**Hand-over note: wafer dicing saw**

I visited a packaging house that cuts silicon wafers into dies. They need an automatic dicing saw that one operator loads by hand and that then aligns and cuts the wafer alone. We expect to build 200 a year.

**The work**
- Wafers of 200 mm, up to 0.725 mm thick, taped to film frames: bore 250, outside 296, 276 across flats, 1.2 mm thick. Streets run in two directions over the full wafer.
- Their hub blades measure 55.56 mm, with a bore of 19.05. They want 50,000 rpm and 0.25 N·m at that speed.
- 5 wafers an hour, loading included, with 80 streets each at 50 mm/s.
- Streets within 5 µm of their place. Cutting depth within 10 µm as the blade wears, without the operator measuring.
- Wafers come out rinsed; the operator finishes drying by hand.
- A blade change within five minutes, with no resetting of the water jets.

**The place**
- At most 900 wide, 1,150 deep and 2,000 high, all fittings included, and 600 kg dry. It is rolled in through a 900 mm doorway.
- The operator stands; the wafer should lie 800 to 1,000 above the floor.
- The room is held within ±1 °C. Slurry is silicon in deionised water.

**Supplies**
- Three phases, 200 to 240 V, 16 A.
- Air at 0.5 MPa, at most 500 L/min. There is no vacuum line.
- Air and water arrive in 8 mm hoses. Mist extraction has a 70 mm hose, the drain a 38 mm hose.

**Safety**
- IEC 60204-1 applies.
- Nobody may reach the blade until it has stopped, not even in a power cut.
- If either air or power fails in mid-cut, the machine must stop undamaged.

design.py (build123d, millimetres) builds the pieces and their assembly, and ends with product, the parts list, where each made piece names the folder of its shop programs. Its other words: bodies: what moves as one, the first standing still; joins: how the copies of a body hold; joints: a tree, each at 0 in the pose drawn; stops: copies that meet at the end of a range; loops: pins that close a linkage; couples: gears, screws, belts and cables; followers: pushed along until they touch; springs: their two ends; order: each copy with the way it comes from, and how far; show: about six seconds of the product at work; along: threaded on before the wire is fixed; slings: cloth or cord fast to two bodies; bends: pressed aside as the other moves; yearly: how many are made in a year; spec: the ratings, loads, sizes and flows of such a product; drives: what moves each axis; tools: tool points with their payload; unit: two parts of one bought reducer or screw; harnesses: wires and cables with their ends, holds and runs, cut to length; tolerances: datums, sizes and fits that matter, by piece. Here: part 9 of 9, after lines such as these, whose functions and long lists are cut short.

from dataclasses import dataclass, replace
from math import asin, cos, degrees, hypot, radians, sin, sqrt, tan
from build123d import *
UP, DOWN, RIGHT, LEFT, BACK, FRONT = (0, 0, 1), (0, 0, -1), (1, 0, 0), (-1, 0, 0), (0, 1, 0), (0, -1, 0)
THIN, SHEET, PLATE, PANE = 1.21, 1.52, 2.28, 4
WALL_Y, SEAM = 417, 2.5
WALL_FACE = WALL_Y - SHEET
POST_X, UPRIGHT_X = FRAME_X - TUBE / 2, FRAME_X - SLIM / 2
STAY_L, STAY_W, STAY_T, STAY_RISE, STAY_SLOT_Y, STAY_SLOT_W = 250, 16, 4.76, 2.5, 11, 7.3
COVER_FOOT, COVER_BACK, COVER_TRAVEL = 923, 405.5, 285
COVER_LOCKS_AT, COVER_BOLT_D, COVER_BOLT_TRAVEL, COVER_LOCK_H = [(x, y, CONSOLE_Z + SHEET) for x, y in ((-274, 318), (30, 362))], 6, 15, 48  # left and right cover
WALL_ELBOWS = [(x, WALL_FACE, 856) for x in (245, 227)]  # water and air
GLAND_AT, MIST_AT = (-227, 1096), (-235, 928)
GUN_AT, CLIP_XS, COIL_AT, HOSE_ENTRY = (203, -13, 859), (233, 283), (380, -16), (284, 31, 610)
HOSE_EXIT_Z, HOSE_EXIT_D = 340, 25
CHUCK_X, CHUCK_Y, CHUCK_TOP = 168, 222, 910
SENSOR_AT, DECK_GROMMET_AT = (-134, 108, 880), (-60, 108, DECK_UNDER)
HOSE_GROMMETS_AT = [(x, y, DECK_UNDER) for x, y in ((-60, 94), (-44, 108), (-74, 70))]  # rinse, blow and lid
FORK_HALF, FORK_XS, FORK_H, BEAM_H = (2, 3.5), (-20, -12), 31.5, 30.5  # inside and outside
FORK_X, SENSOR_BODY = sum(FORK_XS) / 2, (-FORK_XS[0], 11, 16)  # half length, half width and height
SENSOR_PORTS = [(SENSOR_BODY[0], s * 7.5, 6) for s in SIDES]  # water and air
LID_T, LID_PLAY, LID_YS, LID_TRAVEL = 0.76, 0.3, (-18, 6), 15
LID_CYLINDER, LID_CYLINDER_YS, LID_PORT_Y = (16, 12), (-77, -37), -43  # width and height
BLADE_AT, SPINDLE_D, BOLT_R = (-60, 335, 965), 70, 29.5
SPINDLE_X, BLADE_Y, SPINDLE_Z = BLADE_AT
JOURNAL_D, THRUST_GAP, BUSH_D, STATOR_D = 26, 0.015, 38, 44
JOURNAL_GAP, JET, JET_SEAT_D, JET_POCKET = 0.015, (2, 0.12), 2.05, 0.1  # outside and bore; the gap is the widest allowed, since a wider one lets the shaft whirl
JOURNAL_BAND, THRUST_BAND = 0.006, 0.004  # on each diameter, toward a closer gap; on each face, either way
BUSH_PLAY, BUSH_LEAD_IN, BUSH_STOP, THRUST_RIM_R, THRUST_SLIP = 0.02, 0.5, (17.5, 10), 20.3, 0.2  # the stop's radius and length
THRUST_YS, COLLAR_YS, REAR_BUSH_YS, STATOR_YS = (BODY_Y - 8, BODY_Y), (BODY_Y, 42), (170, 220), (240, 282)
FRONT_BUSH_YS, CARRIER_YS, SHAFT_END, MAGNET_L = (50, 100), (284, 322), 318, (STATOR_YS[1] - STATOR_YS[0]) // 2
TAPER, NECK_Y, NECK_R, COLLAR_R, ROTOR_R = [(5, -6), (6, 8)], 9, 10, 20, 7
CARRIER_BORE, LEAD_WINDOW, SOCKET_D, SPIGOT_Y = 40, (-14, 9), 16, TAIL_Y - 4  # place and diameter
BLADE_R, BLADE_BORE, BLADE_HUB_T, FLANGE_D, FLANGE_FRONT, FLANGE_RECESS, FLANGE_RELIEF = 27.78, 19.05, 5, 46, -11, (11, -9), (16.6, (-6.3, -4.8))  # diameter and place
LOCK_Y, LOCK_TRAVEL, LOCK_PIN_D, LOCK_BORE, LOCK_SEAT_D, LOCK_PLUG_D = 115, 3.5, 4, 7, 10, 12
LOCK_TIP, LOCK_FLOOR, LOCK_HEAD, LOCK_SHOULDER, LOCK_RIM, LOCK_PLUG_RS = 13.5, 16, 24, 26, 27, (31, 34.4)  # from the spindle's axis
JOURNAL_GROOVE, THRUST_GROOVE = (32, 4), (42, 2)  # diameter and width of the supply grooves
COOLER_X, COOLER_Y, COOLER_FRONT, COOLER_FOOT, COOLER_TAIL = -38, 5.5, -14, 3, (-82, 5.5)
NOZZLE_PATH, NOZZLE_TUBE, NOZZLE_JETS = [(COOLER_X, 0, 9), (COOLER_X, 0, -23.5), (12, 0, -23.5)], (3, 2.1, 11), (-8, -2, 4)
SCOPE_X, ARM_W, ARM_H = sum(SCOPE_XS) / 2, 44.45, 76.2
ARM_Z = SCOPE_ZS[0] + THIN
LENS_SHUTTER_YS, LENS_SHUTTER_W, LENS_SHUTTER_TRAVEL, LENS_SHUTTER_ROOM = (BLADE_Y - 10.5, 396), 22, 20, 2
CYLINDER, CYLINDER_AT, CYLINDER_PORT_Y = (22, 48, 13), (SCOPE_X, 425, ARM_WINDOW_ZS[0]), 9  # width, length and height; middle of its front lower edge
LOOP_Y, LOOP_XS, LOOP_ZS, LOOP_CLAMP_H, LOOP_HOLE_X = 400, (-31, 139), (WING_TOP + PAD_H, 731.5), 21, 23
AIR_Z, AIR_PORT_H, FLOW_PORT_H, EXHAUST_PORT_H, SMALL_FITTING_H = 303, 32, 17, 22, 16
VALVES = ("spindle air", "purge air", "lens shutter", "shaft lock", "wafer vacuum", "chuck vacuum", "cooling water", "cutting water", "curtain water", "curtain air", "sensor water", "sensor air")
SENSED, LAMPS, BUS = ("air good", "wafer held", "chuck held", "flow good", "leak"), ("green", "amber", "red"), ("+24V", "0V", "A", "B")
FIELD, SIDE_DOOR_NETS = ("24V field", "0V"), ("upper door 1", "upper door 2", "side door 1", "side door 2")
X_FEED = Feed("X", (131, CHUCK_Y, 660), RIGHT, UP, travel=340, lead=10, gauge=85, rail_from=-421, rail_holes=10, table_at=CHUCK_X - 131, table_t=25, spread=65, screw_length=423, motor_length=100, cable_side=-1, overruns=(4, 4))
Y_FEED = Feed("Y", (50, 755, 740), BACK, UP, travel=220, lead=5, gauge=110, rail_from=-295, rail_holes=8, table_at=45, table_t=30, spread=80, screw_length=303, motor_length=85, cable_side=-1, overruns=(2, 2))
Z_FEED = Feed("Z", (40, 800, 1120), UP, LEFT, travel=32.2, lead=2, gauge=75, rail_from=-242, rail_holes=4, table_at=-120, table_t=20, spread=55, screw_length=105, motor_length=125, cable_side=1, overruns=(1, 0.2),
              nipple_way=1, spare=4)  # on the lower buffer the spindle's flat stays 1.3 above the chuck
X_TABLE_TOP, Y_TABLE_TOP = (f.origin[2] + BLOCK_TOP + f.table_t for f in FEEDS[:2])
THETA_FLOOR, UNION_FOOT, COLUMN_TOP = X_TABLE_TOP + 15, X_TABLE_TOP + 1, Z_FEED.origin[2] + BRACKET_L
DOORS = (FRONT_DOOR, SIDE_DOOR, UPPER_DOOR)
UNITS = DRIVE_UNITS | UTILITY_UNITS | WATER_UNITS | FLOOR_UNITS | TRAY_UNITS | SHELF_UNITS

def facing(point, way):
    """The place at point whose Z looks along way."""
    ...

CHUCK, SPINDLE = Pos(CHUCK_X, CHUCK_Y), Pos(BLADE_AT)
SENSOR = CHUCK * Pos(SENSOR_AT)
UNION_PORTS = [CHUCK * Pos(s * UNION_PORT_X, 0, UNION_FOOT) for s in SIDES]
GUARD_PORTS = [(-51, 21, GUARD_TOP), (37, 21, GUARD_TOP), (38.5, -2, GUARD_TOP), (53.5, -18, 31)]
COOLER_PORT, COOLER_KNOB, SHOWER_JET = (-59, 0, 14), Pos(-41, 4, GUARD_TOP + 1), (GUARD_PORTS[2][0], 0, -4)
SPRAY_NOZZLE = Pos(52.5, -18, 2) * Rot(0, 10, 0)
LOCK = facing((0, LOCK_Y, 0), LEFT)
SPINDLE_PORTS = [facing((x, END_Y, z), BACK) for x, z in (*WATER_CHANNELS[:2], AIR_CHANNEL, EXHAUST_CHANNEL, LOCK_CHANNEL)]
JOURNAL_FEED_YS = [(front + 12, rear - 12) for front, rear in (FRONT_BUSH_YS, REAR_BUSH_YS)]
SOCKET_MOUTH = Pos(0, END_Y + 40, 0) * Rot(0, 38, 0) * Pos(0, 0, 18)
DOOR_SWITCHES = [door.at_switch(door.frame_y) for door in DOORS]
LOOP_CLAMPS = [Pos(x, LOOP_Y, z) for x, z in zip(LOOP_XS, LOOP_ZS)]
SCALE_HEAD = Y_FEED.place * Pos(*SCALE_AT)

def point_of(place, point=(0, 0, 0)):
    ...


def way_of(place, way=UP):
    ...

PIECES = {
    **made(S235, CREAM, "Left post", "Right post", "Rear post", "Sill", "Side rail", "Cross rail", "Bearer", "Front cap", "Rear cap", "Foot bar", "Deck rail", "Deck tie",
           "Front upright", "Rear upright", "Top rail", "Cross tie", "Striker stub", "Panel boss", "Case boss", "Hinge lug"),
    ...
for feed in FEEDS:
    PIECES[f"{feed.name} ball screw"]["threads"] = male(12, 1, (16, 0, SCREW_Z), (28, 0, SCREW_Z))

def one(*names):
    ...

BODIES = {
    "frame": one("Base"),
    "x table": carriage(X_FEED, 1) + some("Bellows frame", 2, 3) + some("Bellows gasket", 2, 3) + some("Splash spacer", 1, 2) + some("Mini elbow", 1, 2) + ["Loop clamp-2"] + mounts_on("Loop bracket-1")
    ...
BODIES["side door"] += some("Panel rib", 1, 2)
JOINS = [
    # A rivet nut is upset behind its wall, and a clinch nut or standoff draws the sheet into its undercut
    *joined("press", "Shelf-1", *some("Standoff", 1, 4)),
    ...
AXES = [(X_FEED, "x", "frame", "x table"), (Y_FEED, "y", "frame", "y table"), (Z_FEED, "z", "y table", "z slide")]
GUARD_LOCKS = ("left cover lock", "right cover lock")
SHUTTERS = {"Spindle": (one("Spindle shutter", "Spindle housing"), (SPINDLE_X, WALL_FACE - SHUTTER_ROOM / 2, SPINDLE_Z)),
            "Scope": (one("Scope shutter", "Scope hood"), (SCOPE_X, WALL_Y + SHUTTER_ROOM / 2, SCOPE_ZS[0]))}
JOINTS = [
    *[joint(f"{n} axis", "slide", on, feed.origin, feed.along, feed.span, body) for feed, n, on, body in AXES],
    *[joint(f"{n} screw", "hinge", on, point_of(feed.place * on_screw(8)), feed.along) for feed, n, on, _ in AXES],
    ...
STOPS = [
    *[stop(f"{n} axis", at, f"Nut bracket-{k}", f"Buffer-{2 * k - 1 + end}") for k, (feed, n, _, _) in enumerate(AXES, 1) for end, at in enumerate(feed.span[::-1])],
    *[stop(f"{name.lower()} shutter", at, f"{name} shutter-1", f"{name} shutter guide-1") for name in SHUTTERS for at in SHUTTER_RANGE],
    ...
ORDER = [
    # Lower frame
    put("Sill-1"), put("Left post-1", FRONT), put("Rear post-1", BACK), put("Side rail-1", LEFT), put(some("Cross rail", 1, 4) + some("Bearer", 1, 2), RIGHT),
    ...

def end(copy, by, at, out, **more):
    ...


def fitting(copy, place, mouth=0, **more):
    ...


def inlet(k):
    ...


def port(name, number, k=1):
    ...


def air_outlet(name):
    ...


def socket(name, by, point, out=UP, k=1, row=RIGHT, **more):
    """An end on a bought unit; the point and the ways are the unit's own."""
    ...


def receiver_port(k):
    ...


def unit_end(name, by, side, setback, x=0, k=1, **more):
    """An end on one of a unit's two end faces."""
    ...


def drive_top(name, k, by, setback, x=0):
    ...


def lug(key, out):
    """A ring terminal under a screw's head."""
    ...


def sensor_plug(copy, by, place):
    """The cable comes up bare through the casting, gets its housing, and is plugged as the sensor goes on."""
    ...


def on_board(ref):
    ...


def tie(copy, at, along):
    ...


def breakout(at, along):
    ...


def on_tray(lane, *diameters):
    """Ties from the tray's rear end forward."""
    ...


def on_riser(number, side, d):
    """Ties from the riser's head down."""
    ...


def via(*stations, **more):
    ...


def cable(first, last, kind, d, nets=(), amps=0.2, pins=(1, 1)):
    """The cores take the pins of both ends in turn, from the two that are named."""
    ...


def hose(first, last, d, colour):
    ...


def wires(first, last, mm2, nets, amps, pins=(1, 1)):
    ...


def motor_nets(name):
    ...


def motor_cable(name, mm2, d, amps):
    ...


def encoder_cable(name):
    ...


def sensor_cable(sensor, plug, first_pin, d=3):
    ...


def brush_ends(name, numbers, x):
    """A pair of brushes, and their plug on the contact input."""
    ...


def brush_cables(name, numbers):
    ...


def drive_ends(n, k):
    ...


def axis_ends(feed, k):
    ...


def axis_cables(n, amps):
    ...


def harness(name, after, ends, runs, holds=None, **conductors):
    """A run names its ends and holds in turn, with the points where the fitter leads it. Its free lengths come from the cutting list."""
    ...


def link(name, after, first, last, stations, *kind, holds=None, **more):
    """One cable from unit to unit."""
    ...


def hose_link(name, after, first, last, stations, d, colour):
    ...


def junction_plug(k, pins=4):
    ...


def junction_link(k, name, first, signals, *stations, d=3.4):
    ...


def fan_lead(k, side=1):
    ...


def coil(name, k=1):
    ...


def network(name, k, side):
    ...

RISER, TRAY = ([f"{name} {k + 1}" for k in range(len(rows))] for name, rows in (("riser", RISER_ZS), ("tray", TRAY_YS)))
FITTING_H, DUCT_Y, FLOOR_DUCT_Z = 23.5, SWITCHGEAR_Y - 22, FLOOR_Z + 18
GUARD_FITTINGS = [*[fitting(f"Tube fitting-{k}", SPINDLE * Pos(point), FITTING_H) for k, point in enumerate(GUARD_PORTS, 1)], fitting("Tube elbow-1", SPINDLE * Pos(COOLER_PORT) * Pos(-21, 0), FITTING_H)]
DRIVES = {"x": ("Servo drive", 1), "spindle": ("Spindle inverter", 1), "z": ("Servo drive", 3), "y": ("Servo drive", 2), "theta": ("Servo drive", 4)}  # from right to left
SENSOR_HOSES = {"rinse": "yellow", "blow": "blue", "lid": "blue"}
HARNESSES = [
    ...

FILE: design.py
    link("Fan lead", "@console", on_board("J6"), fan_lead(1), ((-115, 700, 1480),), "0.25 cable", 3.4, BUS[:2]),
    harness("Drive fans", "Guard switch-2", {"left fan": fan_lead(2, -1), "right fan": fan_lead(3), "splice": {"by": "splice", "at": (0, 885, 225), "along": DOWN}, "junction": junction_plug(2)},
            [via("left fan", "splice"), via("right fan", "splice"), via("splice", (0, 884, 165), "floor 4", (40, 740, 143), "floor 5", (55, 420, 143), (130, 355, 143), (235, 385, 145), (262, 440, 170), "junction")],
            wires=[wire for fan in ("left fan", "right fan") for wire in wires(fan, "splice", 0.25, FIELD, 0.15)], cables=[cable("splice", "junction", "0.25 cable", 3.4, FIELD, 0.3)]),
    link("Drive network", "@shelf", unit_end("Computer", "RJ45", 1, 50, 125), network(*DRIVES["x"], 1),
         ((229, 875, 1440), *RISER, (225, 850, 475), (155, 780, 460), *TRAY, (175, 170, 440), (205, 85, 370)), "Cat6 cable", 5.5, holds=on_riser(2, 1, 5.5) | on_tray(1, *[5.5] * 5)),
    *[link(f"Network to {last}", "@drives", network(*DRIVES[first], -1), network(*DRIVES[last], 1), (), "Cat6 cable", 4) for first, last in zip(DRIVES, list(DRIVES)[1:])],

    harness("X motor", "X table-1", axis_ends(X_FEED, 1), [via("x motor", (272, 180, 560), "fork"), via("fork", "x drive"), via("fork", "x feedback")],
            {"fork": breakout((220, 158, 470), (-0.2, 0, -1))}, cables=axis_cables("x", 2.8)[:2]),
    harness("X sensors", "@base", axis_ends(X_FEED, 1),
            [via("x limit", (-262, 183, 510), (-225, 189, 440), "bearer 1", "bearer 2", "bearer 3", "x inputs"), via("x home", (98, 185, 470), "bearer 3")], cables=axis_cables("x", 2.8)[2:]),
    harness("Y axis", "@y table", {**axis_ends(Y_FEED, 2), "scale": sensor_plug("Scale head-1", "JST SH 6", SCALE_HEAD)},
            [via("y motor", (95, 880, 540), (116, 820, 468), *TRAY[:4], (85, 320, 462), (15, 280, 461), "y drop", "y drive", cover="ties"), via("y drop", "y inputs"),
             via("y home", "base", (108, 675, 500), (112, 660, 466), "tray 2"), via("scale", "base"), via("y limit", (95, 475, 520), (112, 430, 468), "tray 4"), via("y drop", "y feedback")],
            on_tray(-1, 8.1, 10.3, 10.3, 10.9),
            cables=[*axis_cables("y", 1.6), cable("scale", "y inputs", "0.08 screened cable", 4.3, ("+5V", "0V", "scale A+", "scale A-", "scale B+", "scale B-"), pins=(1, 7))]),
    harness("X table", "@height sensor",
            {**drive_ends("theta", 4), "theta motor": end("Theta motor-1", "lead", point_of(CHUCK, (0, 52, THETA_FLOOR)), (0, 0.5, -0.87)),
             "blade height": end("Height sensor-1", "M5 3", point_of(SENSOR, (SENSOR_BODY[0], 0, 4)), RIGHT, fitted_in_place=True),
             **{name: end("Height sensor-1", "fitting", point_of(SENSOR, point), RIGHT) for name, point in zip(SENSOR_HOSES, SENSOR_PORTS)},
             "lid": end("Lid cylinder-1", "fitting", point_of(SENSOR, (FORK_X + LID_CYLINDER[0] / 2 + 6, LID_PORT_Y, LID_CYLINDER[1] / 2)), RIGHT),
             "rinse valve": port("Cutting water valve", 0), "blow valve": air_outlet("sensor blow"), "lid valve": air_outlet("sensor lid"), **brush_ends("chuck contact", (3, 4), -35),
             **{f"union {k}": fitting(f"Mini elbow-{k}", place * facing((0, 18, -7.5), BACK), after=f"Mini elbow-{k}") for k, place in enumerate(UNION_PORTS, 1)}, **{f"ejector {k}": port("Vacuum ejector", 0, k) for k in (1, 2)}},
            [*[via(name, "groove") for name in ("theta motor", "union 1", "union 2")], via("groove", (194, 370, 722), (183, 398, 742), "loop 2"),
             via("blade height", (100, 330, 874), (108, 330, 840), (94, 318, 765), "x table", (172, 364, 740), (186, 386, 741), "loop 2"),
             via("loop 2", "loop 1", chain=True), via("loop 1", (LOOP_HOLE_X - 6, LOOP_Y, 640), (LOOP_HOLE_X + 3, LOOP_Y, 600), "split"),
             via("split", (-5, 375, 480), (-50, 290, 460), "theta drop", "theta drive"), via("theta drop", "theta inputs"),
             *[via("split", (50, LOOP_Y, 425), (210, 405, 390), (245, 530 - 45 * k, 320), f"ejector {k}") for k in (1, 2)], via("theta drop", "theta feedback"),
             *[via(name, *[point_of(CHUCK * Pos(grommet), step) for step in ((-14, 0, 28), (0, 0, 8), (0, 0, -10))], (92, 316, 765), "x table") for name, grommet in zip(SENSOR_HOSES, HOSE_GROMMETS_AT)],
             via("brush 3", (90, 305, 760), "x table"), via("brush 4", (78, 220, 795), (84, 290, 765), "x table"), via("theta drop", (-20, 160, 440), "chuck contact"),
             via("split", (50, LOOP_Y, 415), (215, 410, 392), (262, 470, 385), "valve fork", cover="ties"), *[via("valve fork", f"{name} valve") for name in SENSOR_HOSES]],
            {"groove": breakout((CHUCK_X, 325, X_TABLE_TOP - 8), BACK), "split": breakout((LOOP_HOLE_X, LOOP_Y, 540), UP),
             **{f"loop {k}": {"by": f"Loop clamp-{k}", "at": point_of(place, (0, 0, LOOP_CLAMP_H / 2)), "along": LEFT} for k, place in enumerate(LOOP_CLAMPS, 1)}},
            cables=[motor_cable("theta", 0.25, 4.3, 1.6), encoder_cable("theta"), sensor_cable("blade height", "theta inputs", 1, 3), *[hose(f"union {k}", f"ejector {k}", 6, "black") for k in (1, 2)],
                    *[hose(name, f"{name} valve", 4, colour) for name, colour in SENSOR_HOSES.items()], *brush_cables("chuck contact", (3, 4))]),
    harness("Y carriage", "Scope spacer-1",
            {**axis_ends(Z_FEED, 3), "spindle drive": drive_top("Spindle inverter", 1, "Mini-Fit 2x4", 25), "spindle motor": {**fitting("Spindle socket-1", SPINDLE * SOCKET_MOUTH), "by": "M17 7"},
             **{name: fitting(f"Tube fitting-{k}", SPINDLE * place, FITTING_H) for name, k, place in zip(("water in", "water out", "bearings"), (5, 6, 7), SPINDLE_PORTS)},
             "camera": end("Camera-1", "USB-C", (SCOPE_X, BLADE_Y + 14.5, ARM_Z + ARM_H + 87), BACK, row=RIGHT), "purge": end("Camera-1", "fitting", (SCOPE_X, BLADE_Y + 28, ARM_Z + ARM_H + 10), BACK),
             "camera supply": end("Camera-1", "M5 3", (SCOPE_X, BLADE_Y + 45, ARM_Z + ARM_H + 30), BACK), "camera outlet": unit_end("Computer", "pluggable 3.81 2", 1, 50, 75),
             "computer": unit_end("Computer", "USB-A", 1, 50, 100), "coolant valve": port("Coolant valve", 0), "flow switch": port("Flow switch", 0),
             "lock": fitting("Small fitting-1", SPINDLE * SPINDLE_PORTS[4], SMALL_FITTING_H), "shutter": fitting("Shutter cylinder-1", Pos(CYLINDER_AT) * Pos(0, CYLINDER_PORT_Y), CYLINDER[2] + 6),
             **{f"{name} valve": air_outlet(name) for name in ("purge", "lock", "shutter")}, "receiver": receiver_port(1), **brush_ends("shaft contact", (1, 2), 35)},
            [via("spindle motor", "z slide"), via("water in", (-80, 928, 1010), (-25, 915, 1100), "z slide"), via("bearings", (-55, 925, 1030), (-20, 910, 1100), "z slide"), via("water out", (-10, 928, 965), (18, 925, 1070), "z slide"),
             via("lock", (-92, 915, 1000), (-40, 908, 1095), "z slide"), via("shutter", (SCOPE_X, CYLINDER_AT[1] + CYLINDER_PORT_Y, ARM_Z + ARM_H), (SCOPE_X, 465, 1070), "scope arm"),
             via("camera", "scope arm"), via("purge", "scope arm", (58, 655, 1100), "z slide front", (-55, 730, 1110), (-55, 870, 1120), (-20, 902, 1118), "z slide", cover="ties"),
             via("z slide", (0, 700, 1122), (0, 600, 1260), (0, 700, 1398), "shelf 1", cover="braid"), via("shelf 1", (30, 850, 1395), (170, 880, 1385), *RISER, cover="ties"),
             via("shelf 1", (40, 850, 1412), (170, 865, 1408), (202, 872, 1445), "computer"),
             via("z motor", (115, 865, 1285), (115, 885, 1235), "column"), via("z limit", (175, 780, 1045), (150, 850, 1078), "column cell", (155, 872, 1180), (125, 872, 1212), "column"),
             via("z home", (140, 790, 1080), (128, 860, 1080), "column cell"),
             via("column", (112, 680, 1220), (112, 620, 1310), (112, 680, 1402), "shelf 2", cover="braid"), via("shelf 2", (135, 820, 1400), (205, 865, 1365), "riser 1", cover="ties"),
             via(RISER[-1], (205, 865, 485), (140, 790, 464), *TRAY, (131, 160, 435), "spindle drive", cover="ties"), via("tray 4", (115, 315, 462), (60, 270, 461), "z drop", "z drive", cover="ties"), via("z drop", "z inputs"),
             via(RISER[-1], (218, 870, 420), (265, 810, 382), "right rail 1", cover="ties"),
             *[via("right rail 1", *points, name) for name, *points in (
                 ("shutter valve", (238, 690, 308)), ("lock valve", (244, 680, 310)), ("purge valve", (250, 668, 312)), ("coolant valve", (280, 680, 300), (245, 648, 200)), ("flow switch", (285, 640, 330), (245, 545, 210)))],
             via("z drop", "z feedback"), via("camera supply", "scope arm"), via("shelf 1", (40, 845, 1412), (165, 858, 1408), (190, 862, 1445), "camera outlet"),
             via(RISER[-1], (205, 865, 470), (130, 860, 400), "receiver hose", (40, 730, 360), "receiver"),
             via("brush 1", (-58, 660, 1028), "saddle"), via("brush 2", (-68, 662, 1028), "saddle", (-38, 890, 1040), (-18, 912, 1100), "z slide"), via("tray 5", (150, 165, 440), "shaft contact")],
            on_riser(2, -1, 21) | on_tray(0, *[13.9] * 4, 10.7),
            cables=[*axis_cables("z", 1.6), motor_cable("spindle", 0.75, 8.3, 6.5), cable("camera", "computer", "USB robot cable", 4.5), cable("camera supply", "camera outlet", "0.14 robot cable", 3.4, ("24V camera", "0V")),
                    hose("water in", "coolant valve", 6, "green"), hose("water out", "flow switch", 6, "green"), hose("bearings", "receiver", 6, "blue"),
                    *[hose(name, f"{name} valve", 4, "blue") for name in ("purge", "lock", "shutter")], *brush_cables("shaft contact", (1, 2))]),
    harness("Spindle leads", "Brush carrier-1",
            {"winding": end("Stator winding-1", "lead", point_of(SPINDLE, (0, STATOR_YS[1] + 11, LEAD_WINDOW[0])), BACK, row=RIGHT, pitch=1),
             "socket": end("Spindle socket-1", "solder", point_of(SPINDLE, (0, SPIGOT_Y, 0)), FRONT, row=RIGHT, pitch=2.3), "earth": lug("spindle earth", RIGHT)},
            [via("winding", "join"), via("join", "socket", cover="twisted"), via("join", "earth")], {"join": breakout(point_of(SPINDLE, (0, CARRIER_YS[1] + 50, 5)), BACK)},
            wires=[[net, source, f"socket.{pin}", f"{0.75 if pin < 5 else 0.14} mm2 {colour} silicone", 6.5 * (pin < 4)] for pin, (net, source, colour) in enumerate(zip(
                motor_nets("spindle"), ("winding.1", "winding.2", "winding.3", "earth.1", "winding.4", "winding.5"), ("red", "white", "black", "green-yellow", "grey", "pink")), 1)]),
    junction_link(0, "Leak sensor", unit_end("Leak sensor", "lead", -1, 8, 10), ("leak",), (195, 600, 147), (205, 530, 167), (245, 480, 165)),
    junction_link(1, "Chuck ejector", coil("Vacuum ejector", 2), ("chuck vacuum", "chuck held"), (265, 450, 280)),
    junction_link(3, "Wafer ejector", coil("Vacuum ejector"), ("wafer vacuum", "wafer held"), (270, 480, 280)),
    junction_link(5, "Pressure switch", coil("Pressure switch"), ("air good",), (280, 515, 265)),
    junction_link(7, "Manifold", coil("Valve manifold"), (*VALVES[:4], "curtain air", "sensor air"), (285, 560, 265), d=4.6),

    junction_link(9, "Flow switch", coil("Flow switch"), ("flow good",)),
    junction_link(8, "Cutting valve", coil("Cutting water valve"), ("cutting water", "curtain water", "sensor water"), (270, 555, 215), d=3.8),
    junction_link(6, "Coolant valve", coil("Coolant valve"), ("cooling water",), (290, 575, 215)),
    link("Side door lead", "Guard switch-2", end("Guard switch-2", "lead", point_of(DOOR_SWITCHES[1], (0, -13, 6)), DOWN), junction_plug(4),
         ((305, 886, 665), "rear post", (238, 850, 460), (280, 800, 250), "floor 3", (290, 560, 175)), "0.14 cable", 3.4, SIDE_DOOR_NETS),

    hose_link("Air inlet", "@inlet panel", inlet(1), socket("Air regulator", "fitting", (26.5, 33, AIR_PORT_H), RIGHT, row=BACK), (), 8, "blue"),
    hose_link("Receiver air", "@utilities", air_outlet("bearings"), receiver_port(0), ((245, 645, 310), (225, 665, 388), (130, 680, 392)), 6, "blue"),
    hose_link("Cooling water inlet", "@inlet panel", inlet(2), port("Coolant valve", 1), ((190, 810, 185), (235, 710, 180)), 8, "green"),
    hose_link("Cutting water inlet", "@inlet panel", inlet(3), port("Cutting water valve", 3), ((228, 820, 190), (256, 670, 180)), 8, "yellow"),
    hose_link("Cooling water outlet", "@inlet panel", inlet(4), port("Flow switch", 1), ((250, 860, 190), "floor 6", (270, 600, 175)), 8, "green"),
    *[hose_link(f"Ejector {k} air", "@utilities", air_outlet(f"ejector {k}"), port("Vacuum ejector", 1, k), ((228 + 12 * k, 545, 278),), 6, "blue") for k in (1, 2)],
    harness("Vacuum drain", "@inlet panel",
            {**{f"ejector {k}": unit_end("Vacuum ejector", "fitting", 1, UNITS["Vacuum ejector"].size[2] - EXHAUST_PORT_H, k=k) for k in (1, 2)}, **{f"outlet {k}": inlet(4 + k) for k in (1, 2)}},
            [*[via(f"ejector {k}", (160 + 12 * k, 590 - 30 * k, 395 + 10 * k), "drain") for k in (1, 2)], *[via("drain", f"outlet {k}") for k in (1, 2)]],
            cables=[hose(f"ejector {k}", f"outlet {k}", 8, "black") for k in (1, 2)]),
    hose_link("Gun air", "@base", air_outlet("gun"), end("Gun union-1", "fitting", point_of(Pos(HOSE_ENTRY), (0, 15, 0)), BACK),
              ((265, 590, 310), "right rail 2", "right rail 3", "right rail 4", (POST_X, 95, HOSE_EXIT_Z), (POST_X, 60, 385), (280, 72, 580)), 6, "blue"),
    harness("Wet side", "@water case",
            {"air valve": air_outlet("curtain"), "curtain valve": port("Cutting water valve", 1), "cutting valve": port("Cutting water valve", 2),
             **{name: fitting(f"Wall elbow-{k}", facing(WALL_ELBOWS[k - 1], BACK), 16) for k, name in enumerate(("curtain", "air curtain"), 1)},
             "controllers": socket("Flow controller", "fitting", (-15, 0, FLOW_PORT_H), LEFT, 5, BACK)},
            [via("air valve", (248, 625, 300), "wet 1"), via("curtain valve", (255, 575, 230), "wet 1"), via("cutting valve", (258, 595, 235), "wet 1", "wet 2", "wet 3", "wet 4", (230, 460, 1370), "wet 5", "controllers"),
             via("wet 2", "curtain"), via("wet 2", "air curtain")],
            cables=[hose("air valve", "air curtain", 6, "blue"), hose("curtain valve", "curtain", 6, "yellow"), hose("cutting valve", "controllers", 8, "yellow")]),
    harness("Cutting water", "Thumb screw-1",
            {**{f"flow {k}": port("Flow controller", 0, k) for k in range(1, 6)}, **{f"guard {k}": plug for k, plug in enumerate(GUARD_FITTINGS, 1)}},
            [*[via(f"flow {k}", (GLAND_AT[0] + 15 * k - 10, 550, 1190), "gather") for k in range(1, 6)], via("gather", "wall"),
             via("wall", (-185, 375, 1068), (-150, 335, 1025), (-195, 310, 985), (-235, 320, 1005), "fan", cover="ties"), *[via("fan", f"guard {k}") for k in range(1, 6)]],
            {"wall": tie("Hose grommet-1", (GLAND_AT[0], WALL_FACE - 5, GLAND_AT[1] - 5.5), FRONT), "gather": breakout((GLAND_AT[0], WALL_Y + 40, GLAND_AT[1] - 5.5), FRONT), "fan": breakout((-190, 335, 1018), (0.6, 0.5, 0.6))},
            cables=[hose(f"flow {k}", f"guard {k}", 6, "yellow") for k in range(1, 6)]),
]


def flow(medium, bar, source, outlet, bore):
    return {"of": medium, "bar": bar, "in": point_of(source), "out": point_of(outlet), "bore": bore}


def journal(d, y, band):
    return {"at": (0, y, -d / 2), "size": band, "ra": 0.2}


def thrust_face(r, y):
    return {"at": (0, y, -r), "place": THRUST_BAND}


THRUST_LAND_R = COLLAR_R - 1
TOLERANCES = {
    "Front air bearing": {"features": [journal(JOURNAL_D, sum(FRONT_BUSH_YS) / 2, (-JOURNAL_BAND, 0)), thrust_face(THRUST_LAND_R, COLLAR_YS[1])]},
    "Rear air bearing": {"features": [journal(JOURNAL_D, sum(REAR_BUSH_YS) / 2, (-JOURNAL_BAND, 0))]},
    "Thrust air bearing": {"features": [thrust_face(THRUST_LAND_R, COLLAR_YS[0]), thrust_face(THRUST_RIM_R + 1, COLLAR_YS[1])]},
    "Spindle shaft": {"features": [journal(JOURNAL_D - 2 * JOURNAL_GAP, sum(FRONT_BUSH_YS) / 2, (0, JOURNAL_BAND)),
                                   thrust_face(THRUST_LAND_R, COLLAR_YS[0] + THRUST_GAP), thrust_face(THRUST_LAND_R, COLLAR_YS[1] - THRUST_GAP)]},
    "together": [["Y table", "Column"], ["Z slide", "Spindle saddle"]],  # each pair is screwed together to be reamed for its dowels, and stays a pair
}

CUT_DEPTH = CHUCK_TOP + 0.1 + BLADE_R - SPINDLE_Z  # the blade goes through the wafer into its tape
AT_BEAM = {"x axis": SPINDLE_X - SENSOR.position.X - FORK_X, "y axis": SENSOR.position.Y - BLADE_Y}
BEAM_DEPTH = SENSOR_AT[2] + BEAM_H + BLADE_R - SPINDLE_Z

product = {
    "name": "Automatic wafer dicing saw",
    "yearly": 200,
    "pieces": PIECES,
    "bodies": BODIES,
    "joins": JOINS,
    "joints": JOINTS,
    "stops": STOPS,
    "loops": [{"between": [door.name.lower(), f"{door.name.lower()} stay"], "type": "slot", "at": point_of(door.place * door.stay, (STAY_L, 0, SHEET / 2 - STAY_RISE)), "axis": UP,
               "along": way_of(door.place, RIGHT)} for door in DOORS]
    + [{"between": ["spindle shutter", "z slide"], "type": "slot", "at": SHUTTERS["Spindle"][1], "axis": RIGHT, "along": BACK}],  # the spindle slides through its shutter and carries it up and down
    "couples": [{"follows": f"{n} screw", "drive": f"{n} axis", "ratio": -360 / feed.lead, "between": one(f"{feed.name} ball screw", f"{feed.name} ball nut"), "unit": True} for feed, n, _, _ in AXES],
    "followers": [{"joint": "scope shutter", "between": SHUTTERS["Scope"][0], "toward": -1}],
    "slings": [[bellows, "frame", "x table"] for bellows in one("Left bellows", "Right bellows")],
    "bends": [one("Energy chain", "Loop bracket")],  # the chain rolls along its bed between the two clamps as the table runs
    "springs": [{"copy": "Lock spring-1", "from": ["z slide", point_of(SPINDLE * LOCK, (0, 0, LOCK_FLOOR))], "to": ["shaft lock", point_of(SPINDLE * LOCK, (0, 0, LOCK_HEAD))]}],
    # Thrust is 2 pi x 0.9 x the motor's torque over the lead; a piston gives 0.5 MPa on its area, less its spring.
    "drives": [
        {"joint": "x axis", "by": one("X motor", "X motor shaft"), "rated": 715, "peak": 2100, "speed": 600, "brake": False},
        {"joint": "y axis", "by": one("Y motor", "Y motor shaft"), "rated": 720, "peak": 2100, "speed": 200, "brake": False},
        {"joint": "z axis", "by": one("Z motor", "Z motor shaft"), "rated": 1800, "peak": 5400, "speed": 80, "brake": True},
        {"joint": "theta axis", "by": one("Theta motor", "Theta rotor"), "rated": 8, "peak": 24, "speed": 180, "brake": False},
        {"joint": "spindle", "by": one("Stator winding", "Rotor magnet"), "rated": 0.29, "peak": 0.45, "speed": 360000, "brake": False},
        {"joint": "shaft lock", "by": one("Lock sleeve", "Lock piston"), "rated": 8.5, "peak": 13, "speed": 50, "brake": False},
        {"joint": "lens shutter", "by": one("Shutter cylinder", "Shutter rod"), "rated": 7, "peak": 9, "speed": 100, "brake": False},
        {"joint": "sensor lid", "by": one("Lid cylinder", "Lid rod"), "rated": 7, "peak": 9, "speed": 100, "brake": False},
        *[{"joint": name, "by": [f"Cover lock-{k}", f"Cover bolt-{k}"], "rated": 1.5, "peak": 5, "speed": 150, "brake": False} for k, name in enumerate(GUARD_LOCKS, 1)],
    ],
    "tools": [{"on": "Porous plate-1", "at": (CHUCK_X, CHUCK_Y, CHUCK_TOP), "payload_kg": 1}, {"on": "Blade flange-1", "at": BLADE_AT, "payload_kg": 0.05}],
    "tolerances": TOLERANCES,
    "harnesses": HARNESSES,
    "order": ORDER,
    "show": [
        {"move": {"right cover lock": COVER_BOLT_TRAVEL}, "seconds": 0.1},
        {"move": {"right cover": COVER_TRAVEL}, "seconds": 0.8},
        {"move": {"right cover": 0}, "seconds": 0.6},
        {"move": {"right cover lock": 0}, "seconds": 0.1},
        {"move": {**AT_BEAM, "sensor lid": LID_TRAVEL}, "seconds": 0.3},
        {"move": {"z axis": BEAM_DEPTH, "spindle": 180}, "seconds": 0.35},
        {"move": {"z axis": 0, "spindle": 360}, "seconds": 0.35},
        {"move": {"x axis": -115, "y axis": -150, "spindle": 720, "sensor lid": 0, "lens shutter": LENS_SHUTTER_TRAVEL}, "seconds": 0.8},
        {"move": {"z axis": CUT_DEPTH, "spindle": 1440, "lens shutter": 0}, "seconds": 0.4},
        {"move": {"x axis": -X_FEED.travel, "spindle": 3600}, "seconds": 1, "steady": True},
        {"move": {"z axis": 0, "spindle": 4320}, "seconds": 0.3},
        {"move": {"x axis": -115, "y axis": -90, "theta axis": 90, "spindle": 5760}, "seconds": 0.8},
        {"move": {"z axis": CUT_DEPTH, "spindle": 6480}, "seconds": 0.3},
        {"move": {"x axis": -X_FEED.travel, "spindle": 8640}, "seconds": 1, "steady": True},
        {"move": {"z axis": 0, "spindle": 9360}, "seconds": 0.3},
        {"move": {"x axis": 0, "y axis": 0, "theta axis": 0}, "seconds": 0.8},
    ],
    "spec": {
        "grams": 530000,  # dry
        "wafer": 200, "rpm": 60000, "volts": 200, "watts": 4800, "bar": 5, "range_c": [20, 25],
        "mates": [["Chuck body-1", "wafer chuck 200", (CHUCK_X, CHUCK_Y, CHUCK_TOP), UP], ["Blade flange-1", "blade spindle", BLADE_AT, FRONT]],
        "wetted": one("Apron", "Rear wall", "Table cover", "Chuck body", "Porous plate", "Frame ring", "Cooler block", "Shower block", "Spray block", "Front nozzle", "Rear nozzle", "Spindle nose"),
        "meets": ["DI water"],
        "flows": [
            flow("water", 3, SPINDLE * SPINDLE_PORTS[0], SPINDLE * SPINDLE_PORTS[1], 2.5),
            flow("air", 5, SPINDLE * SPINDLE_PORTS[2], SPINDLE * Pos(0, JOURNAL_FEED_YS[0][0], JOURNAL_GROOVE[0] / 2 + 1.5), 2),
            flow("air", 5, SPINDLE * SPINDLE_PORTS[4], SPINDLE * Pos(-BOLT_R, LOCK_Y + LOCK_SEAT_D / 2), 1),
            flow("water", 3, SPINDLE * Pos(COOLER_PORT), SPINDLE * Pos(NOZZLE_JETS[1], -COOLER_Y, NOZZLE_PATH[-1][2]), 1.5),
            flow("water", 3, SPINDLE * Pos(GUARD_PORTS[3]), SPINDLE * SPRAY_NOZZLE * Pos(0, 0, -22), 2),
        ],
    },
}
